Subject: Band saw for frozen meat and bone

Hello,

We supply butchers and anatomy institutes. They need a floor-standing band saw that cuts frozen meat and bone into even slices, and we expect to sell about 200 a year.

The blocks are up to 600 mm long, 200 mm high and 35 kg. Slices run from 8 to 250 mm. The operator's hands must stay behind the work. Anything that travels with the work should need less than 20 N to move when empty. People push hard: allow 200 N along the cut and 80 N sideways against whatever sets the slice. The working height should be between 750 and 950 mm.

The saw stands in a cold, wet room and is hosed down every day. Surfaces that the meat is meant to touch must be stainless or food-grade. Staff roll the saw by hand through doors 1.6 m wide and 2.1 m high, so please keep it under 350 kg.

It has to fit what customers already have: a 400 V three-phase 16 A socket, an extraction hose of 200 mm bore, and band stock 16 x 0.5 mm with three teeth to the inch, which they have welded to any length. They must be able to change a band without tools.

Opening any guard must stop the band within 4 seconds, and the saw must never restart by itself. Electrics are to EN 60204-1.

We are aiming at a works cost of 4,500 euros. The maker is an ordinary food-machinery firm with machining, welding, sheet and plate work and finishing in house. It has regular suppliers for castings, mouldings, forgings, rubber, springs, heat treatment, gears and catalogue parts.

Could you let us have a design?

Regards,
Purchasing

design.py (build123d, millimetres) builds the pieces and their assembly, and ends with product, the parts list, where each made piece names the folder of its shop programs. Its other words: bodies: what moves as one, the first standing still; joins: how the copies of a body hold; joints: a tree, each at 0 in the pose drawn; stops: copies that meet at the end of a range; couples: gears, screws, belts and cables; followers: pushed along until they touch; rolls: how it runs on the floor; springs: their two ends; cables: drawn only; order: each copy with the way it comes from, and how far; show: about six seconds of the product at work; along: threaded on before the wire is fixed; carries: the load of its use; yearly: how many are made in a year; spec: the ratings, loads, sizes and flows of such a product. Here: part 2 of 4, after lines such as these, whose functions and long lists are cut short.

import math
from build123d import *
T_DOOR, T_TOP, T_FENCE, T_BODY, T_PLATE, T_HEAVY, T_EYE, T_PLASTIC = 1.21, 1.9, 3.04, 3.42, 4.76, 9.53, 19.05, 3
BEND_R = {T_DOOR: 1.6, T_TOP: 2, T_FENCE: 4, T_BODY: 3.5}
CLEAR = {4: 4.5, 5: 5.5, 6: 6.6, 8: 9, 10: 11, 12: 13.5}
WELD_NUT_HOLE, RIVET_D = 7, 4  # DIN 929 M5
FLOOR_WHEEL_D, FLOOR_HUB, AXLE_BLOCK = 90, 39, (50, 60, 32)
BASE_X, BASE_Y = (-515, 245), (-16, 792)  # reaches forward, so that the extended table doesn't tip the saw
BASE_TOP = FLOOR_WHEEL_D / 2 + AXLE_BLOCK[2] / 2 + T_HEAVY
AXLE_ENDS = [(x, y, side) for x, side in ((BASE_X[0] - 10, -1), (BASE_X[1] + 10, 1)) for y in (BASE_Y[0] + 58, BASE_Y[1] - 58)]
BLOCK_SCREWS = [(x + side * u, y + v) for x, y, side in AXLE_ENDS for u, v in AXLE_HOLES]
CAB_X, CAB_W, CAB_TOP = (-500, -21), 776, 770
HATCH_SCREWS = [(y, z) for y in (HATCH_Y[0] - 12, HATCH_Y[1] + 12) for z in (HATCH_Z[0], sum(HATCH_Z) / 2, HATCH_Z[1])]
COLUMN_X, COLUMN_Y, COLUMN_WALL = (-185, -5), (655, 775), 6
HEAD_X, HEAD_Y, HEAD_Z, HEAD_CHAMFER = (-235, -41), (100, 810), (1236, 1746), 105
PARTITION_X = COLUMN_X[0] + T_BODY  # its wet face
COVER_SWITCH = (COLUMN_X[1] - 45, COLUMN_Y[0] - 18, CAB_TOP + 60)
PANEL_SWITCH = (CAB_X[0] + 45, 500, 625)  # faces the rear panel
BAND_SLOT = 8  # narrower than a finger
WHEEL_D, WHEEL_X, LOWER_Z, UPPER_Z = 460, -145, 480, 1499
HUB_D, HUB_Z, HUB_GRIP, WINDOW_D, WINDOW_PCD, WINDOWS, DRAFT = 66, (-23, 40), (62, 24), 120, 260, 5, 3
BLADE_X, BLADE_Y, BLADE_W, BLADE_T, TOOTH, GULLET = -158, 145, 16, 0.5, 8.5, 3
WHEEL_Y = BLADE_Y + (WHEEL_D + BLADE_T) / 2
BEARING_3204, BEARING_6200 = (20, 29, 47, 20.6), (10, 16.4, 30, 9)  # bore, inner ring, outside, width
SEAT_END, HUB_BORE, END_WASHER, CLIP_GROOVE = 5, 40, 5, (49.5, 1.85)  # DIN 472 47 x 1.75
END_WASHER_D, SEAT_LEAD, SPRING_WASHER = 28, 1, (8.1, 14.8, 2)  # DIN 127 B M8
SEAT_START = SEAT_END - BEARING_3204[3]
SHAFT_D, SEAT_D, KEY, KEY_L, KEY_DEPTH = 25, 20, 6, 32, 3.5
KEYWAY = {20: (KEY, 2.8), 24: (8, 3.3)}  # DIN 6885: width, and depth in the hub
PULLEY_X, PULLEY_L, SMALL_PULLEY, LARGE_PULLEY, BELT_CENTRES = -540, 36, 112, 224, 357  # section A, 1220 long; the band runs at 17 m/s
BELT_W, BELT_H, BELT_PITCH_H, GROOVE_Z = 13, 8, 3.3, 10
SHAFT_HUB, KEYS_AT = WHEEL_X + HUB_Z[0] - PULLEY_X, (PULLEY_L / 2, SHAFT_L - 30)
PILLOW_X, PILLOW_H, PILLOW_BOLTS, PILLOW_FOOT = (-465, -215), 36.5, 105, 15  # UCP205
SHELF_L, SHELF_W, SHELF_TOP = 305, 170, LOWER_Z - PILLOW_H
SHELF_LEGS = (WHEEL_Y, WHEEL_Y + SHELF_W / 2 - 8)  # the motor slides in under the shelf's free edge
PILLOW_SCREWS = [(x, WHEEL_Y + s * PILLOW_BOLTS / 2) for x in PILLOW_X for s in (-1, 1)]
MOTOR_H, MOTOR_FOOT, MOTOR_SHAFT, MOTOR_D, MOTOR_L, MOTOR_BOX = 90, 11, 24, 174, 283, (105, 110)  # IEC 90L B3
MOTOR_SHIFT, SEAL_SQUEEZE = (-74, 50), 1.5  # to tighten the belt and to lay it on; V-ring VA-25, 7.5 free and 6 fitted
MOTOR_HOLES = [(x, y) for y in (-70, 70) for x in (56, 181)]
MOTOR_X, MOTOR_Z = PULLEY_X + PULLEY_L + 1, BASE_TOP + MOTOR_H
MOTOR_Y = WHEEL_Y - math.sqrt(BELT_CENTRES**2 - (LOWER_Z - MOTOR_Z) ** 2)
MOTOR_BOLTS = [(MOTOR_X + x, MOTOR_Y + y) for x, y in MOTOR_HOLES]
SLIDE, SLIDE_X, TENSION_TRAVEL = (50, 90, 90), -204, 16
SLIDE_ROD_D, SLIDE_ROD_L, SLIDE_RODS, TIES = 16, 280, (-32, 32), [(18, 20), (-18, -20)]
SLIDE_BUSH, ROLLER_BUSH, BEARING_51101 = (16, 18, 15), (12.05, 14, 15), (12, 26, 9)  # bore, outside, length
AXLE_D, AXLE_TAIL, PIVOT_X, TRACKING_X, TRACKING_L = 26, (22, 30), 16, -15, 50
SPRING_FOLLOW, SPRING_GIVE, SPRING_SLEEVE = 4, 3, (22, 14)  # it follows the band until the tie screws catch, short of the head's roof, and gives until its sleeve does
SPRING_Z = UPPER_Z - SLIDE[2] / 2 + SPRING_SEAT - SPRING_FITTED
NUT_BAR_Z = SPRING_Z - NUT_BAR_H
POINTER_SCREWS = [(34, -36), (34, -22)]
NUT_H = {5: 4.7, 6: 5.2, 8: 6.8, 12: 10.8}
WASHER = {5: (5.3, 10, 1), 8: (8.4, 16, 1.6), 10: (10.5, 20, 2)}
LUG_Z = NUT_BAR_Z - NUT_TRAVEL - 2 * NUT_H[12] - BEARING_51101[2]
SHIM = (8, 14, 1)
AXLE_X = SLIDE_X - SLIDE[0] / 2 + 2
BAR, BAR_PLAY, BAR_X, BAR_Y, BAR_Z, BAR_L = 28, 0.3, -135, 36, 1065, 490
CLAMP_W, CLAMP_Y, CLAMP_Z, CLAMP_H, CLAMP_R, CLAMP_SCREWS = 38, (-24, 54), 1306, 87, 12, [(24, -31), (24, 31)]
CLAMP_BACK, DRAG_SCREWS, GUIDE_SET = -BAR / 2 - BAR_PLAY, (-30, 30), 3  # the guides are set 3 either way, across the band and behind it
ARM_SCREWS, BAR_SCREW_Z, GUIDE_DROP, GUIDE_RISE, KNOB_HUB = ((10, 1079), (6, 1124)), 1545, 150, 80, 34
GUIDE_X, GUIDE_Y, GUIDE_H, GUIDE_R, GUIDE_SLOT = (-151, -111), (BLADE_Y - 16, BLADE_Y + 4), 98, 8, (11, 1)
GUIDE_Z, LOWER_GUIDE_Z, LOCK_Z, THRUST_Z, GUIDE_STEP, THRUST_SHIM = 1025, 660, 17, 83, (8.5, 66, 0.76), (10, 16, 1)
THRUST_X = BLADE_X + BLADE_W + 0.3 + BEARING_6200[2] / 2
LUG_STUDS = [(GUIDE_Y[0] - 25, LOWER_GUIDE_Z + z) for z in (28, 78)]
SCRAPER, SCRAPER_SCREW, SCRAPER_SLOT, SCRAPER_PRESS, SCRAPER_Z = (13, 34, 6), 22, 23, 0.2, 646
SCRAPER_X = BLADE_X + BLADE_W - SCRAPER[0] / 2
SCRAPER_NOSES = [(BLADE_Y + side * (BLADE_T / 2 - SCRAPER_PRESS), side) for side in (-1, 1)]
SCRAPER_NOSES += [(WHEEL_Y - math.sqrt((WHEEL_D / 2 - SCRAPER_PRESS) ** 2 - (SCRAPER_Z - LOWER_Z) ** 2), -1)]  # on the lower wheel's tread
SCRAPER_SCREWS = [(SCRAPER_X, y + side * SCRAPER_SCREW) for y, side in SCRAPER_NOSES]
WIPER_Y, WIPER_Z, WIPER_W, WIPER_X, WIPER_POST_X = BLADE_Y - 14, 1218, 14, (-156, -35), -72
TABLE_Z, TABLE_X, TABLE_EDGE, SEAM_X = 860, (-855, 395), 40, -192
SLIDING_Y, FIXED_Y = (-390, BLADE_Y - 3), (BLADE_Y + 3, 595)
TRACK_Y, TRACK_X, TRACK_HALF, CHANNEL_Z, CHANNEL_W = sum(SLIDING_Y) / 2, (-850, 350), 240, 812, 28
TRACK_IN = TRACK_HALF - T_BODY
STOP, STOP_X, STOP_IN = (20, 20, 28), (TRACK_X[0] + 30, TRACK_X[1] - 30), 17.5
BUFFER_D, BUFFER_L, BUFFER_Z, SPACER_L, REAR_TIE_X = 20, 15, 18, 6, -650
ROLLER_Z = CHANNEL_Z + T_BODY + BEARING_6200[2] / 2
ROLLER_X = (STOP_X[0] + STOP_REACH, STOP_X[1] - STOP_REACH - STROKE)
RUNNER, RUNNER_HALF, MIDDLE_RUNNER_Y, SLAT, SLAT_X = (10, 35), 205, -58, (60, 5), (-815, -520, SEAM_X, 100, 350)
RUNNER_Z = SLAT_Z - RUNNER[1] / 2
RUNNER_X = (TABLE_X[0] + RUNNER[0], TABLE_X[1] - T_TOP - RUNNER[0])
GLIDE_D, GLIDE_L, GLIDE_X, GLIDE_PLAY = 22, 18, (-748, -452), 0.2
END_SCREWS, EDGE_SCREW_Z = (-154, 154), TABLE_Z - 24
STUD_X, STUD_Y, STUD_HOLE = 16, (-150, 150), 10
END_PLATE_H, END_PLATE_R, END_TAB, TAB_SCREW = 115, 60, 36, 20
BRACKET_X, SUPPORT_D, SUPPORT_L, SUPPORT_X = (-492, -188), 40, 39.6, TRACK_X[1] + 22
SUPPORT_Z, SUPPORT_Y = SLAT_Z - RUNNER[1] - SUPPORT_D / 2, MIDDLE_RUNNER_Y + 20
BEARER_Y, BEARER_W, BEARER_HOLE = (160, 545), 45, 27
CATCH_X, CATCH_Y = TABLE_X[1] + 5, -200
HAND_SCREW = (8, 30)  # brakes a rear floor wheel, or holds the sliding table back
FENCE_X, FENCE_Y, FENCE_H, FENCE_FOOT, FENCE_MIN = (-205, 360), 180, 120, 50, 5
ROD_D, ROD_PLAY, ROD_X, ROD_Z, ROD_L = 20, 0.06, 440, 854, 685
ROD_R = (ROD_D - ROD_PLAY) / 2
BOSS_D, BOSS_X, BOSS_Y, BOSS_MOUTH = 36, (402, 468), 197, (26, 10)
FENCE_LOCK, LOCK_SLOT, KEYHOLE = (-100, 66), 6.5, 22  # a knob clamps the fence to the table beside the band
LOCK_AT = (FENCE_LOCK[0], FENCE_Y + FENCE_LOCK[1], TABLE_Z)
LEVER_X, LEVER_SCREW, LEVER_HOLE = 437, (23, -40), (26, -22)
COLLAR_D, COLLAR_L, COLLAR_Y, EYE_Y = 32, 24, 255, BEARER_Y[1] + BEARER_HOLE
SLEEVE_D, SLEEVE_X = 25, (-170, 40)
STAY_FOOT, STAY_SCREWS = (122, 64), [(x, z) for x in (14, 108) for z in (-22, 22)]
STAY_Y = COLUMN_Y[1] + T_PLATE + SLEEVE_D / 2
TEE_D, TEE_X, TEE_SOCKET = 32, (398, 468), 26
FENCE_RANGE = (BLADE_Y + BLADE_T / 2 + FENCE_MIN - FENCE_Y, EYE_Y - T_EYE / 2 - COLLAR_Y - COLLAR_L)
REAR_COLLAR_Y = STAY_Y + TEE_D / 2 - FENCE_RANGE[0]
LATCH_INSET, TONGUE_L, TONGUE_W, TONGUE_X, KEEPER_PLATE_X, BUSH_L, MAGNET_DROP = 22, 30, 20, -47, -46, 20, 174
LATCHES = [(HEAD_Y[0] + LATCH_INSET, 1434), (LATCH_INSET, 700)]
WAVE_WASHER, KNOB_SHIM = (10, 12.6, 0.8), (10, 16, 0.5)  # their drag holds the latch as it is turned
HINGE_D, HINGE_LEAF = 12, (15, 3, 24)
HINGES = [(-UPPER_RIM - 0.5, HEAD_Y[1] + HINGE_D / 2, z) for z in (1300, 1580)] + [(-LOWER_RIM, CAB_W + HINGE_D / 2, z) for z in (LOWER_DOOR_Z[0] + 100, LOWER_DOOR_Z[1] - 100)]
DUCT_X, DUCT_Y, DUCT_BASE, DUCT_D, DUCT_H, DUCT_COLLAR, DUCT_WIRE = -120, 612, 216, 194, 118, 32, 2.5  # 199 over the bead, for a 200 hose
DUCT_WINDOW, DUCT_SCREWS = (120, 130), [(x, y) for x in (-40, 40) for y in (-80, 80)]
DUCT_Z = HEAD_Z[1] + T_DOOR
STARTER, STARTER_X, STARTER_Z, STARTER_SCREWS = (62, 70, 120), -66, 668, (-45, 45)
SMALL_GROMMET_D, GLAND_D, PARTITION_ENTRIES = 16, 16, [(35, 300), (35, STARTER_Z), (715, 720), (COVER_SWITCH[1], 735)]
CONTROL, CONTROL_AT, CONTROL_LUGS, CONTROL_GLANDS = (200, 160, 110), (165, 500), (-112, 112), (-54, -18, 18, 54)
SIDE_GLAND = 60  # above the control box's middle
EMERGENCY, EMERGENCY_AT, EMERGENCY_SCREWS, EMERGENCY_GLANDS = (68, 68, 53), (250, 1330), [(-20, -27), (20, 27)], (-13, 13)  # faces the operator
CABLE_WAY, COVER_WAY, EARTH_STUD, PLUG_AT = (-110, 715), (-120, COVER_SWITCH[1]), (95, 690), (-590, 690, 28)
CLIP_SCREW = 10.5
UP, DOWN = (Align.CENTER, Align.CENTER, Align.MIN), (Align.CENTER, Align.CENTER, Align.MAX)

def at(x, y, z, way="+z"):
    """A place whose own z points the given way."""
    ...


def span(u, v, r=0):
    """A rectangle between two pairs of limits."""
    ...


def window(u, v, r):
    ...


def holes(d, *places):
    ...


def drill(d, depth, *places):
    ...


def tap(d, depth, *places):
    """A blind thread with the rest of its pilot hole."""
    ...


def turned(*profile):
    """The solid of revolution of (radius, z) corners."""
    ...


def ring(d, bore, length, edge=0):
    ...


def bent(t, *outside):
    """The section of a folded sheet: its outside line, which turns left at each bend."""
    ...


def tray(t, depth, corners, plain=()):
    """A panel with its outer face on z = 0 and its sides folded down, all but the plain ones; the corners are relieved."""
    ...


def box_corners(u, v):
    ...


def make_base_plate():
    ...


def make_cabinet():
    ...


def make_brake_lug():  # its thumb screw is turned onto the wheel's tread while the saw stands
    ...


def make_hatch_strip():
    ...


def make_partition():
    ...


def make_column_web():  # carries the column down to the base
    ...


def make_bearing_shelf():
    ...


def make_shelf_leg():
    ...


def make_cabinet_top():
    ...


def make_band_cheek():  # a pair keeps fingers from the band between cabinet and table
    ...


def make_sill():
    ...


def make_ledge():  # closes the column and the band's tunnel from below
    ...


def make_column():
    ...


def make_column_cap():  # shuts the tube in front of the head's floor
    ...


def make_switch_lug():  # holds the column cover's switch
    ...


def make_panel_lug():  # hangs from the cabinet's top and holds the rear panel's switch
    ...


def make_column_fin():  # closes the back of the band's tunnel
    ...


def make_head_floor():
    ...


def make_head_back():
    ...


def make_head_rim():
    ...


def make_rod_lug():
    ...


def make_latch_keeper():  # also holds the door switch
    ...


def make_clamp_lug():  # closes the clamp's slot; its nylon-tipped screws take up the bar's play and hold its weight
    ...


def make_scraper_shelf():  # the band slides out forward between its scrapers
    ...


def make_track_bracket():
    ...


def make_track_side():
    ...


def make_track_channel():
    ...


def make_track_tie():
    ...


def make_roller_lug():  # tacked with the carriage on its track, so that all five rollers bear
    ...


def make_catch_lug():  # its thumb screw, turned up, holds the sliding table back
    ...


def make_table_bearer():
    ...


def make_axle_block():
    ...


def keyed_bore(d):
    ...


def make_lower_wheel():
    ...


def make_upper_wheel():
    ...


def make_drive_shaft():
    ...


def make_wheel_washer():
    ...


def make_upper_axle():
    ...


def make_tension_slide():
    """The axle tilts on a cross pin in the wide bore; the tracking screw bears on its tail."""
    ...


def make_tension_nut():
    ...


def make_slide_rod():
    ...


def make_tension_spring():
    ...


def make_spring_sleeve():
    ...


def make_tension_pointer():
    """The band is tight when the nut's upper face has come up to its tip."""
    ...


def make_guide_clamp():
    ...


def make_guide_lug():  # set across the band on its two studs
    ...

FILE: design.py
def make_guide_block():
    """Straddles the band behind its teeth; the thrust roller stands on its step."""
    (depth, width), (seat, step, corner) = GUIDE_SLOT, GUIDE_STEP
    with BuildPart() as block:
        with BuildSketch() as section:
            span(GUIDE_X, GUIDE_Y)
            fillet(section.vertices().group_by(Axis.Y)[-1].sort_by(Axis.X)[-1], GUIDE_R)
            with Locations((GUIDE_X[0], BLADE_Y)):
                Rectangle(2 * depth, width, mode=Mode.SUBTRACT)
        extrude(amount=GUIDE_H)
        with BuildSketch(Plane.YZ):
            span((GUIDE_Y[0] + seat, GUIDE_Y[1] + 5), (step, GUIDE_H + 5), corner)
        extrude(amount=GUIDE_X[0], mode=Mode.SUBTRACT)
        for d, z in ((8, LOCK_Z), (10, THRUST_Z)):
            drill(d, GUIDE_Y[1] - GUIDE_Y[0], at(THRUST_X, GUIDE_Y[0], z, "-y"))
    return block.part


def make_scraper():
    with BuildPart() as pad:
        with BuildSketch():
            span((-SCRAPER[0] / 2, SCRAPER[0] / 2), (0, SCRAPER[1]))
            with Locations((0, SCRAPER_SLOT)):
                SlotCenterToCenter(2 * GUIDE_SET, CLEAR[5], rotation=90, mode=Mode.SUBTRACT)
        extrude(amount=SCRAPER[2])
    return pad.part


def make_wiper_arm():
    with BuildPart() as arm:
        with BuildSketch():
            span((SCRAPER_X, WIPER_X[1]), (WIPER_Y - WIPER_W / 2, WIPER_Y + WIPER_W / 2), 5)
            span((WIPER_X[0], WIPER_X[0] + 26), (SCRAPER_SCREWS[0][1] - 9, SCRAPER_SCREWS[1][1] + 9), 5)
            window((WIPER_X[0] - 5, BLADE_X + BLADE_W + 4), (BLADE_Y - 5, BLADE_Y + 5), 3)
            holes(CLEAR[6], (WIPER_POST_X, WIPER_Y))
            holes(5, *SCRAPER_SCREWS[:2])
        extrude(amount=-T_HEAVY)
    return arm.part


def make_wiper_post():
    return ring(12, CLEAR[6], HEAD_Z[0] - WIPER_Z)


# ---- Tables

def make_runner():
    with BuildPart() as bar:
        with BuildSketch(Plane.XZ):
            span(RUNNER_X, (-RUNNER[1] / 2, RUNNER[1] / 2))
            holes(10, *[(x, ROLLER_Z - RUNNER_Z) for x in ROLLER_X])
            holes(8, *[(x, ROLLER_Z - RUNNER_Z) for x in GLIDE_X])
        extrude(amount=RUNNER[0] / 2, both=True)
    return bar.part


def make_end_bar():
    with BuildPart() as bar:
        Box(RUNNER[0], 2 * RUNNER_HALF, RUNNER[1])
        drill(8, RUNNER[0], *[at(RUNNER[0] / 2, y, EDGE_SCREW_Z - RUNNER_Z, "+x") for y in END_SCREWS])
    return bar.part


def make_slat():
    with BuildPart() as slat:
        Box(SLAT[0], SLIDING_Y[1] - SLIDING_Y[0] - 12, SLAT[1], align=UP)
        drill(STUD_HOLE, SLAT[1], *[(x, y, SLAT[1]) for x in (-STUD_X, STUD_X) for y in STUD_Y])
    return slat.part


def make_roller_spacer():
    return ring(15, 10.2, SPACER_L)


def make_glide():  # takes the table's side load; screwed out to the welded track and locked
    with BuildPart() as glide:
        add(ring(GLIDE_D, 0, GLIDE_L, 1))
        tap(8, 11, at(0, 0, 0, "-z"))
    return glide.part


def make_stop_block():  # backs a buffer; with the front pair's thumb screws out, the table rolls off forward for washing
    with BuildPart() as block:
        Box(*STOP, align=UP)
        drill(6, STOP[0], at(STOP[0] / 2, 0, BUFFER_Z, "+x"))
        tap(8, 10.5, at(0, 0, 0, "-z"))
    return block.part


def make_support_roller():
    return ring(SUPPORT_D, ROLLER_BUSH[1], SUPPORT_L, 1)


def make_rear_table():
    with BuildPart() as panel:
        add(tray(T_TOP, TABLE_EDGE, box_corners((TABLE_X[0], SEAM_X - 1.5), SLIDING_Y), plain=(1, 3)))
        with Locations((TABLE_X[0], SLIDING_Y[0], 0)):  # clears the end plate's bend
            Box(2 * BEND_R[T_FENCE], 2 * BEND_R[T_FENCE], TABLE_EDGE, align=DOWN, mode=Mode.SUBTRACT)
        drill(CLEAR[8], T_TOP, at(TABLE_X[0] + TAB_SCREW, SLIDING_Y[0], EDGE_SCREW_Z - TABLE_Z, "-y"))
    return panel.part


def make_front_table():
    with BuildPart() as panel:
        add(tray(T_TOP, TABLE_EDGE, box_corners((SEAM_X + 1.5, TABLE_X[1]), SLIDING_Y), plain=(3,)))
        drill(CLEAR[8], T_TOP, *[at(TABLE_X[1], TRACK_Y + y, EDGE_SCREW_Z - TABLE_Z, "+x") for y in END_SCREWS])
    return panel.part


def make_end_plate():
    side, hole = SLIDING_Y[0] - T_FENCE, EDGE_SCREW_Z - TABLE_Z
    corner = BEND_R[T_FENCE] + T_FENCE
    with BuildPart() as plate:
        with BuildSketch(Plane.XY.offset(-TABLE_EDGE)):
            add(bent(T_FENCE, (-T_FENCE, side + 20), (-T_FENCE, side), (END_TAB, side)))
        extrude(amount=TABLE_EDGE)
        with BuildSketch(Plane.YZ) as outline:
            span((side + corner, SLIDING_Y[1]), (-TABLE_EDGE, END_PLATE_H))
            fillet(outline.vertices().group_by(Axis.Y)[-1], END_PLATE_R)
        extrude(amount=-T_FENCE)
        with BuildSketch(Plane.YZ):  # passes over the track
            for y in (TRACK_Y - TRACK_HALF + 16, TRACK_Y + TRACK_HALF - 16):
                span((y - 19, y + 19), (-TABLE_EDGE - 5, -7), 2)
        extrude(amount=-T_FENCE, mode=Mode.SUBTRACT)
        drill(CLEAR[8], T_FENCE, at(TAB_SCREW, side, hole, "-y"), *[at(0, TRACK_Y + y, hole, "+x") for y in END_SCREWS])
    return plate.part


def make_fixed_table():
    with BuildPart() as panel:
        add(tray(T_TOP, TABLE_EDGE, box_corners(TABLE_X, FIXED_Y)))
        drill(CLEAR[8], T_TOP, *[at(x, y + BEARER_HOLE, EDGE_SCREW_Z - TABLE_Z, way) for x, way in zip(TABLE_X, ("-x", "+x")) for y in BEARER_Y])
        with BuildSketch(), Locations(LOCK_AT[:2]):  # at its widest setting the fence's bolt lifts out
            span((-LOCK_SLOT / 2, LOCK_SLOT / 2), (FENCE_RANGE[0] - LOCK_SLOT, FENCE_RANGE[1]), 2)
            with Locations((0, FENCE_RANGE[1])):
                Circle(KEYHOLE / 2)
        extrude(amount=-T_TOP, mode=Mode.SUBTRACT)
    return panel.part

# ---- Fence

def make_fence():
    with BuildPart() as fence:
        with BuildSketch(Plane.YZ.offset(FENCE_X[0])):
            add(bent(T_FENCE, (0, FENCE_H), (0, 0), (FENCE_FOOT, 0)))
        extrude(amount=BOSS_X[0] - FENCE_X[0])
        with BuildSketch(Plane.XZ) as side:
            Polygon((FENCE_X[0], 0), (BOSS_X[0], 0), (BOSS_X[0], 17), (FENCE_X[1], 20), (FENCE_X[1], FENCE_H), (FENCE_X[0], FENCE_H), align=None)
            for end, radius in ((0, 65), (-1, 22)):
                fillet(side.vertices().group_by(Axis.Y)[-1].sort_by(Axis.X)[end], radius)
        extrude(amount=-FENCE_FOOT, mode=Mode.INTERSECT)
        with BuildSketch():  # one ear is welded along the boss, the other takes the lock
            span((BOSS_X[0], BOSS_X[0] + 24), (BOSS_Y - FENCE_Y + BOSS_D / 2 - 1, FENCE_FOOT))
            with Locations(FENCE_LOCK):
                RectangleRounded(60, 2 * (FENCE_LOCK[1] - FENCE_FOOT) + 20, 10)
                Rectangle(LOCK_SLOT, LOCK_SLOT, mode=Mode.SUBTRACT)
        extrude(amount=T_FENCE)
    return fence.part


def make_fence_boss():
    length, rod = BOSS_X[1] - BOSS_X[0], ROD_X - BOSS_X[0]
    with BuildPart() as boss:
        add(ring(BOSS_D, 0, length, 0.5))
        drill(*BOSS_MOUTH, (0, 0, length))
        drill(8, length - rod, (0, 0, length))
        drill(ROD_D, BOSS_D, at(0, BOSS_D / 2, rod, "+y"))
    return boss.part


def make_fence_lever():  # the grip by which the fence is slid, in line with its rod
    with BuildPart() as plate:
        with BuildSketch(Plane.YZ) as outline:
            Polygon((-18, -12), (0, -60), (44, -60), (52, -12), align=None)
            fillet(outline.vertices().group_by(Axis.Y)[0], 8)
            holes(BOSS_D, (0, 0))
            holes(8, LEVER_SCREW)
            holes(5, LEVER_HOLE)
        extrude(amount=T_HEAVY)
    return plate.part


def make_fence_rod():
    return ring(2 * ROD_R, 0, ROD_L)


def make_collar():
    with BuildPart() as collar:
        add(ring(COLLAR_D, ROD_D, COLLAR_L, 0.5))
        drill(6, COLLAR_D / 2, at(0, COLLAR_D / 2, COLLAR_L / 2, "+y"))
    return collar.part


def make_rod_eye():
    foot, screw = TABLE_X[1] - ROD_X, EDGE_SCREW_Z - ROD_Z
    with BuildPart() as eye:
        with BuildSketch(Plane.XZ):
            Circle(17)
            Polygon((foot, screw - 11), (foot + 26, screw - 11), (6, -12), (0, 6), (foot, screw + 11), align=None)
            holes(ROD_D, (0, 0))
        extrude(amount=T_EYE / 2, both=True)
        tap(8, 17, at(foot, 0, screw, "-x"))
    return eye.part


def make_stay_rod():  # with both wing screws slack it slides back out of the tee and lets the band pass
    return ring(2 * ROD_R, 0, TEE_X[0] + TEE_SOCKET - SLEEVE_X[0] + COLLAR_L)


def make_stay_sleeve():
    return ring(SLEEVE_D, ROD_D + 0.2, SLEEVE_X[1] - SLEEVE_X[0])

def make_stay_foot():
    with BuildPart() as foot:
        with BuildSketch(Plane.XZ):
            span((0, STAY_FOOT[0]), (-STAY_FOOT[1] / 2, STAY_FOOT[1] / 2), 6)
            holes(CLEAR[6], *STAY_SCREWS)
        extrude(amount=-T_PLATE)
    return foot.part


def make_clamp_tee():
    length, rod = TEE_X[1] - TEE_X[0], ROD_X - TEE_X[0]
    with BuildPart() as tee:
        add(ring(TEE_D, 0, length, 0.5))
        drill(ROD_D, TEE_SOCKET, at(0, 0, 0, "-z"))
        drill(10, length - rod, (0, 0, length))
        drill(ROD_D, TEE_D, at(0, TEE_D / 2, rod, "+y"))
        drill(6, TEE_D / 2, at(TEE_D / 2, 0, TEE_SOCKET / 2, "+x"))
    return tee.part


# ---- Bought parts

def hexagon(flats, height):
    with BuildPart() as prism:
        with BuildSketch():
            RegularPolygon(flats / 2, 6, major_radius=False)
        extrude(amount=height)
    return prism.part


FLATS, KEYS = {5: 8, 6: 10, 8: 13, 10: 16, 12: 18}, {4: 3, 5: 4, 6: 5, 8: 6, 10: 8}


def cap_screw(d, length):
    with BuildPart() as screw:
        add(ring({5: 8.5, 6: 10, 8: 13, 10: 16}[d], 0, d))
        chamfer(screw.edges().group_by(Axis.Z)[-1], d / 12)
        Cylinder(d / 2, length, align=DOWN)
        add(Pos(0, 0, 0.45 * d) * hexagon(KEYS[d], d), mode=Mode.SUBTRACT)
    return screw.part


def button_screw(d, length):
    r, h = {4: 3.8, 5: 4.75, 6: 5.25, 8: 7}[d], 0.55 * d
    with BuildPart() as screw:
        with BuildSketch(Plane.XZ):
            with BuildLine():
                Polyline((0.4 * r, h), (0, h), (0, -length), (d / 2, -length), (d / 2, 0), (r, 0), (r, 0.15 * h))
                RadiusArc((r, 0.15 * h), (0.4 * r, h), -1.1 * r)
            make_face()
        revolve(axis=Axis.Z)
        add(Pos(0, 0, 0.4 * h) * hexagon(0.6 * d, h), mode=Mode.SUBTRACT)
    return screw.part


def hex_bolt(d, length):
    with BuildPart() as bolt:
        add(hexagon(FLATS[d], {5: 3.5, 8: 5.3, 10: 6.4}[d]))
        Cylinder(d / 2, length, align=DOWN)
    return bolt.part


def carriage_bolt(d, length):
    r, high, neck = {6: (8, 3.5, 4), 8: (10, 4.5, 5)}[d]
    with BuildPart() as bolt:
        with BuildSketch(Plane.XZ):
            with BuildLine():
                Polyline((0, high), (0, -length), (d / 2, -length), (d / 2, 0), (r, 0))
                RadiusArc((r, 0), (0, high), -(r**2 + high**2) / (2 * high))
            make_face()
        revolve(axis=Axis.Z)
        Box(d, d, neck, align=DOWN)
    return bolt.part


def make_thrust_screw():
    with BuildPart() as screw:
        add(turned((0, -40), (5, -40), (5, 0), (8, 0), (8, 1.5), (0, 1.5)))
        add(Pos(0, 0, -3) * hexagon(5, 5), mode=Mode.SUBTRACT)
    return screw.part


def make_drag_screw():
    with BuildPart() as screw:
        add(set_screw(8, 12))
        with Locations((0, 0, -12)):
            Cylinder(2, 2, align=DOWN)
    return screw.part


def make_knurled_nut():
    return turned((5, 0), (10, 0), (10, 2), (18, 2), (18, 10), (5, 10))


def set_screw(d, length):
    with BuildPart() as screw:
        Cylinder(d / 2, length, align=DOWN)
        chamfer(screw.edges().group_by(Axis.Z)[0], 0.6)
        add(Pos(0, 0, -0.4 * d) * hexagon(d / 2, d), mode=Mode.SUBTRACT)
    return screw.part


def nut(d, height=0):
    with BuildPart() as piece:
        add(hexagon(FLATS[d], height or NUT_H[d]))
        Hole(d / 2)
    return piece.part


def make_weld_nut():
    with BuildPart() as piece:
        add(hexagon(10, 4))
        Cylinder(WELD_NUT_HOLE / 2 - 0.05, 0.7, align=DOWN)
        Hole(2.5)
    return piece.part


def washer(bore, outside, thickness):
    return ring(outside, bore, thickness)


def inner_ring(bore, land, outside, width):
    return ring(land, bore, width)


def outer_ring(bore, land, outside, width):
    return ring(outside, land + 0.1, width)


def stud(d, length):
    return turned((0, 0), (d / 2 + 0.75, 0), (d / 2 + 0.75, -0.8), (d / 2, -0.8), (d / 2, -length), (0, -length))


def star_knob(d, height, hub, thread, grip=17, depth=20):
    with BuildPart() as knob:
        with BuildSketch(Plane.XY.offset(height - grip)) as star:
            Circle(d / 2)
            with PolarLocations(0.6 * d, 7):
                Circle(0.15 * d, mode=Mode.SUBTRACT)
            fillet(star.vertices(), 0.06 * d)
        extrude(amount=grip)
        fillet(knob.edges().group_by(Axis.Z)[-1], d / 20)
        Cylinder(hub / 2, height - grip, align=UP)
        drill(thread, depth, at(0, 0, 0, "-z"))
    return knob.part


def make_guide_knob_stud():
    return turned((0, -20), (4.2, -20), (5, -19.2), (5, 0), (9, 0), (9, KNOB_HUB), (5, KNOB_HUB), (5, KNOB_HUB + 20), (0, KNOB_HUB + 20))


def make_handwheel():
    with BuildPart() as wheel:
        with BuildSketch(Plane.XZ) as section:
            Polygon((0, 20), (5, 20), (5, 0), (13, 0), (13, 24), (40, 26), (40, 50), (31, 50), (29, 41), (16, 41), (14, 48), (0, 49), align=None)
            fillet([v for v in section.vertices() if v.Y > 22 and v.X > 1], 3)
        revolve(axis=Axis.Z)
    return wheel.part


def make_handwheel_stud():
    return turned((0, -25), (4.2, -25), (5, -24.2), (5, 20), (0, 20))


def make_door_knob():
    with BuildPart() as knob:
        with BuildSketch(Plane.XZ):
            with BuildLine():
                Polyline((0, 18), (5, 18), (5, 0), (21, 0), (21, 4), (17, 5), (17, 17), (22, 19), (22, 25))
                RadiusArc((22, 25), (0, 35), -30)
                Line((0, 35), (0, 18))
            make_face()
        revolve(axis=Axis.Z)
        with PolarLocations(23, 10):
            Cylinder(4, 6, align=UP, mode=Mode.SUBTRACT)  # flutes in the skirt
        drill(4, 17, at(17, 0, 10, "+x"))
    return knob.part


def make_tension_screw():
    return turned((0, -200), (5.4, -200), (6, -199.4), (6, 0), (0, 0))


def rivet(grip):
    with BuildPart() as piece:
        with BuildSketch(Plane.XZ):
            with BuildLine():
                RadiusArc((0, 2.4), (3.5, 0), 3.75)
                Polyline((3.5, 0), (RIVET_D / 2, 0), (RIVET_D / 2, -grip), (3.5, -grip))
                RadiusArc((3.5, -grip), (0, -grip - 2.4), 3.75)
                Line((0, -grip - 2.4), (0, 2.4))
            make_face()
        revolve(axis=Axis.Z)
    return piece.part


def thumb_screw(d, length):
    collar, head, neck, high = {6: (6, 12, 10, 15), 8: (8, 15, 12, 18)}[d]
    return turned((0, -length), (d / 2, -length), (d / 2, 0), (collar, 0), (collar, neck), (head, neck), (head, high), (0, high))


def make_wing_screw():
    with BuildPart() as screw:
        add(turned((0, -10), (2.4, -10), (3, -9.4), (3, 0), (6.5, 0), (5.5, 8), (0, 8)))
        with BuildSketch(Plane.XZ):
            for side in (-1, 1):
                SlotCenterPoint((side * 8, 9), (side * 12, 12.5), 9)
        extrude(amount=1.65, both=True)
    return screw.part


def make_shoulder_screw():
    with BuildPart() as screw:
        add(turned((0, -16), (5, -16), (5, -3), (3.95, -3), (3.95, 0), (6, 0), (6, 40), (9, 40), (9, 47), (8, 48), (0, 48)))
        add(Pos(0, 0, 43) * hexagon(6, 6), mode=Mode.SUBTRACT)
    return screw.part


def make_floor_wheel():
    r, half = FLOOR_WHEEL_D / 2, FLOOR_HUB / 2
    side = [(6.1, half), (15, half), (17, 7), (31, 7), (33, 16), (r, 16)]
    with BuildPart() as wheel:
        with BuildSketch(Plane.XZ) as section:
            Polygon(*side, *[(x, -z) for x, z in reversed(side)], align=None)
            fillet(section.vertices().group_by(Axis.X)[-1], 6)
            fillet([v for v in section.vertices() if 16 < v.X < 34], 2)
        revolve(axis=Axis.Z)
    return wheel.part


def make_hinge_pin_half():
    with BuildPart() as half:
        Cylinder(HINGE_D / 2, 30, align=DOWN)
        fillet(half.edges().group_by(Axis.Z)[0], 4.3)
        Cylinder(3.5, 22, align=UP)
        with Locations((0, -HINGE_D / 2, -1)):
            Box(*HINGE_LEAF, align=(Align.MAX, Align.MIN, Align.MAX))
    return half.part


def make_hinge_socket_half():
    with BuildPart() as half:
        Cylinder(HINGE_D / 2, 30, align=UP)
        fillet(half.edges().group_by(Axis.Z)[-1], 4.3)
        with Locations((0, -HINGE_D / 2, 1)):
            Box(*HINGE_LEAF, align=Align.MIN)
        drill(7.2, 23, at(0, 0, 0, "-z"))
    return half.part


def make_blade():
    """Three teeth to the inch; they point down on the cutting run."""
    centres = UPPER_Z - LOWER_Z
    with BuildPart() as band:
        with BuildSketch() as loop:
            SlotCenterPoint((0, centres / 2), (0, 0), WHEEL_D + 2 * BLADE_T)
            SlotCenterPoint((0, centres / 2), (0, 0), WHEEL_D, mode=Mode.SUBTRACT)
        extrude(amount=BLADE_W)
        path = loop.face().outer_wire()
        count = round(path.length / TOOTH)
        gullet = extrude(Face(Wire.make_polygon([(0, 2, -0.1), (TOOTH - 0.2, 2, -0.1), (1, 2, GULLET)])), 4, (0, -1, 0), mode=Mode.PRIVATE)
        with Locations(*[Plane(path.position_at(k / count), x_dir=path.tangent_at(k / count)) for k in range(count)]):
            add(gullet, mode=Mode.SUBTRACT)
    return band.part


def make_motor():
    r, core, bore, (box_at, box_out), middle = MOTOR_D / 2, MOTOR_D / 2 - 10, MOTOR_SHAFT / 2 + 0.1, MOTOR_BOX, (MOTOR_HOLES[0][0] + MOTOR_HOLES[1][0]) / 2
    with BuildPart() as motor:
        add(turned((bore, -1), (35, -1), (35, -10), (r - 7, -10), (r - 4, -25), (r - 4, -42), (core, -42), (core, -205), (r, -205), (r, 8 - MOTOR_L), (r - 8, -MOTOR_L), (0, -MOTOR_L), (0, -60), (bore, -60)))
        with BuildSketch(Plane.XY.offset(-42)), PolarLocations(core, 15, 75, 225):
            Rectangle(20, 3)  # fins
        extrude(amount=-163)
        for side in (-1, 1):  # feet
            with Locations((MOTOR_H - MOTOR_FOOT / 2, side * 65, -middle)):
                Box(MOTOR_FOOT, 40, 152)
            with Locations((MOTOR_H - 22, side * 48, -middle)):
                Box(44, 6, 152)
        with Locations((7 - box_out, 0, -box_at)):
            Box(62, 98, 98)  # terminal box
        with Locations(at(-box_out, -49, -box_at, "-y")):
            Cylinder(11, 18, align=UP)  # gland
        drill(10, MOTOR_FOOT, *[at(MOTOR_H, y, -x, "+x") for x, y in MOTOR_HOLES])
    return Rot(0, 0, 180) * motor.part


def make_motor_shaft():
    with BuildPart() as shaft:
        with Locations((0, 0, 50)):
            Cylinder(MOTOR_SHAFT / 2, 109, align=DOWN)
        with Locations((MOTOR_SHAFT / 2 - 0.5, 0, 25)):
            Box(7, KEYWAY[MOTOR_SHAFT][0], 40)
    return shaft.part


def pulley(d, bore):
    top, root, half, slope = d / 2 + BELT_PITCH_H, d / 2 - 9, BELT_W / 2, math.tan(math.radians(20))
    low = half - (top - root) * slope
    with BuildPart() as sheave:
        add(turned((0, 0), (top, 0), (top, GROOVE_Z - half), (root, GROOVE_Z - low), (root, GROOVE_Z + low), (top, GROOVE_Z + half), (top, 2 * GROOVE_Z), (21, 2 * GROOVE_Z), (21, PULLEY_L), (0, PULLEY_L)))
        keyed_bore(bore)
        drill(6, 21, at(0, 21, PULLEY_L - 8, "+y"))
    return sheave.part


def make_belt():
    small, large = SMALL_PULLEY / 2, LARGE_PULLEY / 2
    lean = math.asin((small - large) / BELT_CENTRES)
    out = Vector(math.sin(lean), math.cos(lean))
    a, b = out * small, Vector(BELT_CENTRES, 0) + out * large
    low = BELT_W / 2 - BELT_H * math.tan(math.radians(20))
    with BuildPart() as belt:
        with BuildLine() as pitch_line:
            Line(a, b)
            ThreePointArc(b, (BELT_CENTRES + large, 0), (b.X, -b.Y))
            Line((b.X, -b.Y), (a.X, -a.Y))
            ThreePointArc((a.X, -a.Y), (-small, 0), a)
        with BuildSketch(Plane(origin=a, x_dir=out, z_dir=(out.Y, -out.X, 0))):
            Polygon((BELT_PITCH_H, -BELT_W / 2), (BELT_PITCH_H, BELT_W / 2), (BELT_PITCH_H - BELT_H, low), (BELT_PITCH_H - BELT_H, -low), align=None)
        sweep(path=pitch_line.wire())
    return belt.part


def make_pillow_block():
    with BuildPart() as block:
        with BuildSketch(Plane.XY.offset(-PILLOW_H)):
            RectangleRounded(38, 140, 11)
            with GridLocations(1, PILLOW_BOLTS, 1, 2):
                SlotOverall(18, 13, rotation=90, mode=Mode.SUBTRACT)
        extrude(amount=PILLOW_FOOT)
        with BuildSketch(Plane.YZ):
            Circle(34.5)
            Polygon((-38, -25), (38, -25), (34.5, 0), (-34.5, 0), align=None)
        extrude(amount=13.5, both=True)
        drill(33.8, 40, at(20, 0, 0, "+x"))
    return block.part


def make_key():
    with BuildPart() as key:
        with BuildSketch(Plane.YZ):
            SlotOverall(KEY_L, KEY, rotation=90)
        extrude(amount=KEY)
    return key.part


def make_circlip():
    with BuildPart() as clip:
        with BuildSketch():
            Circle(CLIP_GROOVE[0] / 2)
            holes(CLIP_GROOVE[0] - 8.8, (0, 0))
            Rectangle(8, 30, align=(Align.CENTER, Align.MAX), mode=Mode.SUBTRACT)
        extrude(amount=-1.75)
    return clip.part


def make_buffer():
    return turned((0, -18), (3, -18), (3, 0), (BUFFER_D / 2, 0), (BUFFER_D / 2, BUFFER_L), (0, BUFFER_L))


def grommet(hole, cable_d):
    r, bore = hole / 2, cable_d / 2
    return turned((bore, 3), (r + 2, 3), (r + 3, 0), (r, 0), (r, -T_BODY), (r + 1, -T_BODY), (r - 1, -T_BODY - 3), (bore, -T_BODY - 3))


def make_cable_gland():
    with BuildPart() as gland:
        add(turned((0, -8), (GLAND_D / 2, -8), (GLAND_D / 2, 5.5), (10.6, 5.5), (10.6, 19), (7.6, 25), (0, 25)))
        add(hexagon(19, 3.5))
        Hole(4.75)
    return gland.part


def make_cable_clip():
    with BuildPart() as clip:
        with BuildSketch(Plane.XZ):
            span((0, CLIP_SCREW + 5), (0, 2.4))
            with Locations((0, 3.7)):
                Circle(3.7)
                Circle(2.5, mode=Mode.SUBTRACT)
        extrude(amount=5, both=True)
        drill(4.4, 2.4, (CLIP_SCREW, 0, 2.4))
    return clip.part


def make_shaft_seal():
    bore = 0.97 * SHAFT_D / 2
    return turned((bore, 7.5), (bore, 2.5), (17.5, 0), (17.5, 1), (16.5, 3), (16.5, 7.5))


def make_starter():
    w, d, h = STARTER
    with BuildPart() as box:
        Box(w, d, h, align=(Align.CENTER, Align.MAX, Align.CENTER))
        fillet(box.edges().filter_by(Axis.Z), 3)
        with Locations((w / 2, -d / 2, -10)):
            Box(6, 50, 80, mode=Mode.SUBTRACT)  # seat of the button field
        drill(6, 2, *[at(x * (w / 2 - 8), -d, z * (h / 2 - 9), "-y") for x in (-1, 1) for z in (-1, 1)])  # sunk lid screws
        drill(5, 12, *[at(0, 0, z, "+y") for z in STARTER_SCREWS])
    return box.part


def make_starter_gland():
    with BuildPart() as gland:
        add(hexagon(20, 5))
        Cylinder(9, 16, align=UP)
    return gland.part


def make_emergency_box():
    with BuildPart() as box:
        Box(*EMERGENCY, align=UP)
        fillet(box.edges().filter_by(Axis.Z), 6)
        drill(GLAND_D + 0.5, 5, *[at(0, y, 0, "-z") for y in EMERGENCY_GLANDS])
        drill(4, 10, *[at(z, y, 0, "-z") for y, z in EMERGENCY_SCREWS])
    return box.part


def make_emergency_button():
    return turned((0, 0), (14.75, 0), (14.75, 11), (11, 11), (11, 25), (20, 27), (20, 34), (14, 39), (0, 39))


def make_starter_field():
    with BuildPart() as field:
        Box(3, 50, 80, align=(Align.MAX, Align.CENTER, Align.CENTER))
    return field.part


def make_starter_button():
    with BuildPart() as button:
        with BuildSketch(Plane.YZ):
            RectangleRounded(34, 16, 3)
        extrude(amount=4)
    return button.part


def make_control_box():
    h, w, d = CONTROL
    with BuildPart() as box:
        Box(*CONTROL, align=UP)
        fillet(box.edges().filter_by(Axis.Z), 8)
        with BuildSketch():  # fixing lugs
            RectangleRounded(h + 48, 24, 6)
            holes(7, *[(x, 0) for x in CONTROL_LUGS])
        extrude(amount=3)
        with Locations(*[at(h / 2, y, d / 2, "+x") for y in CONTROL_GLANDS], *[at(-h / 2, y, d / 2, "-x") for y in CONTROL_GLANDS[::3]], at(SIDE_GLAND, w / 2, d / 2, "+y")):
            Cylinder(11, 20, align=UP)  # glands
    return box.part


def make_door_switch():
    with BuildPart() as switch:
        Cylinder(6, 6, align=DOWN)
        add(hexagon(17, 4))  # its lock nut, by which the gap is set
        Cylinder(6, 34, align=UP)
    return switch.part


def make_door_magnet():
    with BuildPart() as magnet:
        Cylinder(7, 36, align=UP)
        drill(5, 12, at(0, 0, 0, "-z"))
    return magnet.part


def make_earth_tag():
    with BuildPart() as tag:
        add(ring(10, 5.3, 0.8))
        with Locations(at(0, 8, 2.5, "+y")):
            Cylinder(2.5, 12, align=UP)
        with Locations((0, 7, 0.4)):
            Box(4, 6, 0.8)
    return tag.part


def make_plug():
    with BuildPart() as plug:
        add(turned((0, 0), (10, 0), (14, 25), (26, 45), (28, 85), (25, 85), (25, 122), (22, 122), (22, 90), (0, 90)))
        with Locations((0, 0, 90)), PolarLocations(12.5, 4):
            Cylinder(2.5, 28, align=UP)
    return plug.part


if __name__ == "__main__":
    SIDES = [(-1, "-y"), (1, "+y")]
    FRONT = Plane.YZ.location
    LOWER_HUB, UPPER_HUB = at(WHEEL_X, WHEEL_Y, LOWER_Z, "+x"), at(WHEEL_X, WHEEL_Y, UPPER_Z, "+x")
    HUB_FACES = LOWER_HUB * Pos(0, 0, HUB_Z[1]), UPPER_HUB * Pos(0, 0, SEAT_END)
    SHAFT = at(PULLEY_X, WHEEL_Y, LOWER_Z, "+x")
    SMALL = at(PULLEY_X, MOTOR_Y, MOTOR_Z, "+x")
    MOTOR = at(MOTOR_X, MOTOR_Y, MOTOR_Z, "-x")
    BELT = Plane((PULLEY_X + GROOVE_Z, MOTOR_Y, MOTOR_Z), x_dir=(0, WHEEL_Y - MOTOR_Y, LOWER_Z - MOTOR_Z), z_dir=(1, 0, 0)).location
    SCREW = Pos(SLIDE_X, WHEEL_Y, 0)
    AXLES = [at(x, y, FLOOR_WHEEL_D / 2, "+x" if side > 0 else "-x") for x, y, side in AXLE_ENDS]
    GUIDES = [(GUIDE_Z, T_HEAVY), (LOWER_GUIDE_Z, T_BODY)]  # each block's foot, and the plate that it is clamped to
    THRUSTS = [at(THRUST_X, GUIDE_Y[0] + GUIDE_STEP[0] + THRUST_SHIM[2], z + THRUST_Z, "+y") for z, plate in GUIDES]

    CLAMP = Pos(BAR_X, BAR_Y, CLAMP_Z)
    SCRAPERS = [Location((SCRAPER_X, y, z), 90 - 90 * side) for z, count in ((WIPER_Z, 2), (SCRAPER_Z, 3)) for y, side in SCRAPER_NOSES[:count]]
    ROLLERS = [at(x, TRACK_Y + side * RUNNER_HALF, ROLLER_Z, way) for side, way in SIDES for x in ROLLER_X]
    GLIDES = [at(x, TRACK_Y + side * RUNNER_HALF, ROLLER_Z, way) for side, way in SIDES for x in GLIDE_X]
    STOPS = [Location((x, TRACK_Y + side * (TRACK_IN - STOP_IN), CHANNEL_Z + T_BODY), (0, 0, turn)) for x, turn in zip(STOP_X, (0, 180)) for side in (-1, 1)]
    SUPPORT = at(SUPPORT_X, SUPPORT_Y, SUPPORT_Z, "-y")
    TABLE_SCREWS = [at(x, y + BEARER_HOLE, EDGE_SCREW_Z, way) for x, way in zip(TABLE_X, ("-x", "+x")) for y in BEARER_Y][:3]
    TAB = at(TABLE_X[0] + TAB_SCREW, SLIDING_Y[0], EDGE_SCREW_Z, "-y")
    COLLARS = [at(ROD_X, y, ROD_Z, "+y") for y in (COLLAR_Y, REAR_COLLAR_Y)] + [at(TEE_X[0] - COLLAR_L, STAY_Y, ROD_Z, "+x")]
    STAY = at(SLEEVE_X[0] - COLLAR_L, STAY_Y, ROD_Z, "+x")
    LOCK = Pos(LOCK_AT)

    KNOBS = [at(WAVE_WASHER[2] + KNOB_SHIM[2], y, z, "+x") for y, z in LATCHES]
    GUIDE_KNOB = at(BAR_X, BAR_Y - BAR / 2 - 20, CLAMP_Z, "-y")
    HANDWHEEL = at(ROD_X + ROD_R + 25, STAY_Y, ROD_Z, "+x")
    DUCT = Pos(DUCT_X, DUCT_Y, DUCT_Z)
    BUTTONS = Pos(STARTER_X + STARTER[0] / 2, -T_PLASTIC - STARTER[1] / 2, STARTER_Z - 10)
    STUD_MAGNETS = [(-T_DOOR, LATCHES[1][0], LATCHES[1][1] - MAGNET_DROP), (COLUMN_X[1], *COVER_SWITCH[1:])]
    PANEL_STUD = (CAB_X[0], *PANEL_SWITCH[1:])
    DRY_STUDS = [(CONTROL_AT[0], CONTROL_AT[1] + z) for z in CONTROL_LUGS] + [EARTH_STUD]
    assembly = Compound(children=[
        Pos(0, 0, BASE_TOP) * make_base_plate(),  # Base plate-1
        *[Pos(BASE_X[0] - 30, y, FLOOR_WHEEL_D / 2) * make_brake_lug() for y in (BASE_Y[0], BASE_Y[1] + T_HEAVY)],  # Brake lug
        Pos() * make_cabinet(),  # Cabinet-1
        Pos(PARTITION_X, 0, 0) * make_partition(),  # Partition-1
        Pos(0, COLUMN_Y[0], 0) * make_column_web(),  # Column web-1
        Pos(COLUMN_X[0], WHEEL_Y, SHELF_TOP) * make_bearing_shelf(),  # Bearing shelf-1
        *[Pos(COLUMN_X[0], y, BASE_TOP) * make_shelf_leg() for y in SHELF_LEGS],  # Shelf leg
        Pos(0, 0, CAB_TOP) * make_cabinet_top(),  # Cabinet top-1
        *[Pos(BLADE_X, y, CAB_TOP) * make_band_cheek() for y in (BLADE_Y - BAND_SLOT / 2 - T_BODY, BLADE_Y + BAND_SLOT / 2)],  # Band cheek
        *[Pos(CAB_X[0] + T_BODY, y, 0) * make_hatch_strip() for y, z in HATCH_SCREWS[::3]],  # Hatch strip
        Pos(CAB_X[1], 0, BASE_TOP) * make_sill(),  # Sill-1
        Pos(CAB_X[1], COLUMN_Y[1], CAB_TOP) * make_ledge(),  # Ledge-1
        Pos(0, 0, CAB_TOP) * make_column(),  # Column-1
        Pos(0, 0, HEAD_Z[0]) * make_column_cap(),  # Column cap-1
        Pos(COVER_SWITCH) * make_switch_lug(),  # Switch lug-1
        Pos(PANEL_SWITCH) * make_panel_lug(),  # Panel lug-1
        Pos(COLUMN_X[0] + 2 * COLUMN_WALL, 0, CAB_TOP) * make_column_fin(),  # Column fin-1
        Pos(0, 0, HEAD_Z[0]) * make_head_floor(),  # Head floor-1
        Pos(HEAD_X[0], 0, HEAD_Z[0]) * make_head_back(),  # Head back-1
        Pos(0, 0, HEAD_Z[0]) * make_head_rim(),  # Head rim-1
        *[at(DUCT_X + x, DUCT_Y + y, HEAD_Z[1] - T_BODY, "-z") * make_weld_nut() for x, y in DUCT_SCREWS],  # Duct nut
        *[SCREW * Pos(0, 0, z) * make_rod_lug() for z in (LUG_Z - T_HEAVY, LUG_Z + SLIDE_ROD_L + SHIM[2])],  # Rod lug
        *[Pos(KEEPER_PLATE_X, y, z) * make_latch_keeper() for y, z in LATCHES],  # Latch keeper
        CLAMP * make_clamp_lug(),  # Clamp lug-1
        Pos(0, 0, SCRAPER_Z) * make_scraper_shelf(),  # Scraper shelf-1
        *[at(PARTITION_X, y, z, "-x") * stud(8, 16) for y, z in LUG_STUDS],  # Lug stud
        Pos(0, 0, LOWER_GUIDE_Z) * make_guide_lug(),  # Guide lug-1
        *[at(PARTITION_X + T_BODY, y, z, "+x") * washer(*WASHER[8]) for y, z in LUG_STUDS],  # Lug washer
        *[at(PARTITION_X + T_BODY + WASHER[8][2], y, z, "+x") * nut(8) for y, z in LUG_STUDS],  # Lug nut
        *[Pos(x, 0, CAB_TOP) * make_track_bracket() for x in BRACKET_X],  # Track bracket
        *[Pos(0, y, CAB_TOP) * make_track_side() for y in (TRACK_Y - TRACK_HALF, TRACK_Y + TRACK_IN)],  # Track side
        *[Location((sum(TRACK_X) / 2, TRACK_Y + side * TRACK_IN, CHANNEL_Z), (0, 0, 90 + 90 * side)) * make_track_channel() for side in (-1, 1)],  # Track channel
        *[Pos(x, TRACK_Y, CHANNEL_Z) * make_track_tie() for x in (TRACK_X[1], REAR_TIE_X)],  # Track tie
        Pos(SUPPORT_X, SUPPORT_Y, SUPPORT_Z) * make_roller_lug(),  # Roller lug-1
        Pos(TRACK_X[1], CATCH_Y, CHANNEL_Z) * make_catch_lug(),  # Catch lug-1
        at(CATCH_X, CATCH_Y, CHANNEL_Z + 3 - HAND_SCREW[1], "-z") * thumb_screw(*HAND_SCREW),  # Catch screw-1
        *[at(0, y, CAB_TOP, "-y") * make_table_bearer() for y in BEARER_Y],  # Table bearer
        *[Pos(p) * make_hinge_pin_half() for p in HINGES],  # Hinge pin half
        *[Location((x, y, FLOOR_WHEEL_D / 2), (0, 0, 90 - 90 * side)) * make_axle_block() for x, y, side in AXLE_ENDS],  # Axle block
        *[at(x, y, BASE_TOP - T_HEAVY - AXLE_BLOCK[2], "-z") * cap_screw(8, 40) for x, y in BLOCK_SCREWS],  # Axle block screw
        *[p * Pos(0, 0, 20) * make_floor_wheel() for p in AXLES],  # Floor wheel
        *[at(BASE_X[0] - 30, end[1] + side * (FLOOR_WHEEL_D / 2 + 1 + HAND_SCREW[1]), FLOOR_WHEEL_D / 2, way) * thumb_screw(*HAND_SCREW) for end, (side, way) in zip(AXLE_ENDS, SIDES)],  # Brake screw
        *[p * make_shoulder_screw() for p in AXLES + [SUPPORT]],  # Shoulder screw
        *[Pos(x, WHEEL_Y, LOWER_Z) * make_pillow_block() for x in PILLOW_X],  # Pillow block
        *[at(x - 17, WHEEL_Y, LOWER_Z, "+x") * ring(33.7, SHAFT_D, 34.1) for x in PILLOW_X],  # Pillow block ring
        *[Pos(x, y, SHELF_TOP + PILLOW_FOOT) * washer(*WASHER[10]) for x, y in PILLOW_SCREWS],  # Pillow washer
        *[Pos(x, y, SHELF_TOP + PILLOW_FOOT + WASHER[10][2]) * hex_bolt(10, 30) for x, y in PILLOW_SCREWS],  # Pillow bolt
        SHAFT * make_drive_shaft(),  # Drive shaft-1
        *[SHAFT * Pos(SEAT_D / 2 - KEY_DEPTH, 0, z) * make_key() for z in KEYS_AT],  # Key
        at(PARTITION_X - SEAL_SQUEEZE, WHEEL_Y, LOWER_Z, "+x") * make_shaft_seal(),  # Shaft seal-1
        SHAFT * pulley(LARGE_PULLEY, SEAT_D),  # Large pulley-1
        MOTOR * make_motor(),  # Motor-1
        MOTOR * Rot(0, 0, 180) * make_motor_shaft(),  # Motor shaft-1
        SMALL * pulley(SMALL_PULLEY, MOTOR_SHAFT),  # Small pulley-1
        *[p * at(0, d / 2 + 10, PULLEY_L - 8, "+y") * set_screw(6, 10) for p, d in ((SHAFT, SEAT_D - 0.02), (SMALL, MOTOR_SHAFT))],  # Pulley screw
        *[Pos(x, y, BASE_TOP + MOTOR_FOOT) * washer(*WASHER[8]) for x, y in MOTOR_BOLTS],  # Motor washer
        *[at(x, y, BASE_TOP - T_HEAVY, "-z") * carriage_bolt(8, 35) for x, y in MOTOR_BOLTS],  # Motor bolt
        *[Pos(x, y, BASE_TOP + MOTOR_FOOT + WASHER[8][2]) * nut(8) for x, y in MOTOR_BOLTS],  # Motor nut
        BELT * make_belt(),  # Belt-1
        LOWER_HUB * make_lower_wheel(),  # Lower wheel-1
        *[p * make_wheel_washer() for p in HUB_FACES],  # Wheel washer
        *[p * Pos(0, 0, END_WASHER) * washer(*SPRING_WASHER) for p in HUB_FACES],  # Lock washer
        *[p * Pos(0, 0, END_WASHER + SPRING_WASHER[2]) * cap_screw(8, 20) for p in HUB_FACES],  # Wheel screw
        *[SCREW * Pos(0, y, LUG_Z) * make_slide_rod() for y in SLIDE_RODS],  # Slide rod
        *[SCREW * Pos(0, y, LUG_Z + SLIDE_ROD_L) * washer(*SHIM) for y in SLIDE_RODS],  # Rod shim
        *[SCREW * at(0, y, z, way) * hex_bolt(8, 20) for z, way in ((LUG_Z - T_HEAVY, "-z"), (LUG_Z + SLIDE_ROD_L + SHIM[2] + T_HEAVY, "+z")) for y in SLIDE_RODS],  # Rod screw
        SCREW * Pos(0, 0, UPPER_Z) * make_tension_slide(),  # Tension slide-1
        *[SCREW * at(0, y, UPPER_Z + side * (SLIDE[2] / 2 - SLIDE_BUSH[2]), way) * washer(*SLIDE_BUSH) for side, way in ((-1, "-z"), (1, "+z")) for y in SLIDE_RODS],  # Slide bush
        SCREW * Pos(SLIDE[0] / 2, 0, UPPER_Z) * make_tension_pointer(),  # Tension pointer-1
        *[SCREW * at(SLIDE[0] / 2 + T_TOP, y, UPPER_Z + z, "+x") * button_screw(4, 8) for y, z in POINTER_SCREWS],  # Pointer screw
        SCREW * Pos(0, 0, NUT_BAR_Z) * make_tension_nut(),  # Tension nut-1
        SCREW * Pos(0, 0, SPRING_Z) * make_tension_spring(),  # Tension spring-1
        SCREW * Pos(0, 0, SPRING_Z) * make_spring_sleeve(),  # Spring sleeve-1
        *[SCREW * at(x, y, NUT_BAR_Z - SPRING_FOLLOW, "-z") * cap_screw(6, 120) for x, y in TIES],  # Tie screw
        *[SCREW * at(x, y, UPPER_Z - SLIDE[2] / 2, "-z") * nut(6) for x, y in TIES],  # Tie nut
        SCREW * Pos(0, 0, HEAD_Z[0] + 175) * make_tension_screw(),  # Tension screw-1
        SCREW * Pos(0, 0, LUG_Z) * ring(BEARING_51101[1], 13, BEARING_51101[2] / 2),  # Thrust washer-1
        SCREW * Pos(0, 0, LUG_Z + BEARING_51101[2] / 2) * ring(BEARING_51101[1], BEARING_51101[0], BEARING_51101[2] / 2),  # Thrust race-1
        *[SCREW * Pos(0, 0, LUG_Z + BEARING_51101[2] + k * NUT_H[12]) * nut(12) for k in range(2)],  # Thrust nut
        SCREW * Pos(0, 0, HEAD_Z[0] - 6.5) * nut(12, 6),  # Knob nut-1
        SCREW * at(0, 0, HEAD_Z[0] - 6.5, "-z") * star_knob(80, 24, 30, 12, 14),  # Tension knob-1
        at(AXLE_X, WHEEL_Y, UPPER_Z, "+x") * make_upper_axle(),  # Upper axle-1
        SCREW * at(PIVOT_X, -40, UPPER_Z, "+y") * ring(10.05, 6, 80, 0.8),  # Pivot pin-1
        SCREW * Pos(TRACKING_X, 0, UPPER_Z + AXLE_TAIL[0] / 2 + TRACKING_L) * hex_bolt(8, TRACKING_L),  # Tracking screw-1
        SCREW * Pos(TRACKING_X, 0, UPPER_Z + SLIDE[2] / 2) * nut(8),  # Tracking nut-1
        UPPER_HUB * make_upper_wheel(),  # Upper wheel-1
        UPPER_HUB * Pos(0, 0, SEAT_START) * inner_ring(*BEARING_3204),  # Wheel bearing inner-1
        UPPER_HUB * Pos(0, 0, SEAT_START) * outer_ring(*BEARING_3204),  # Wheel bearing outer-1
        UPPER_HUB * Pos(0, 0, SEAT_START) * make_circlip(),  # Circlip-1
        Pos(BLADE_X, WHEEL_Y, LOWER_Z) * FRONT * make_blade(),  # Blade-1
        CLAMP * make_guide_clamp(),  # Guide clamp-1

        *[CLAMP * at(CLAMP_BACK + CLAMP_W, y, z, "+x") * button_screw(8, 60) for y, z in CLAMP_SCREWS],  # Clamp screw
        *[CLAMP * at(CLAMP_BACK - T_HEAVY, y, z, "-x") * washer(*WASHER[8]) for y, z in CLAMP_SCREWS],  # Clamp washer
        *[CLAMP * at(CLAMP_BACK - T_HEAVY - WASHER[8][2], y, z, "-x") * nut(8) for y, z in CLAMP_SCREWS],  # Clamp nut
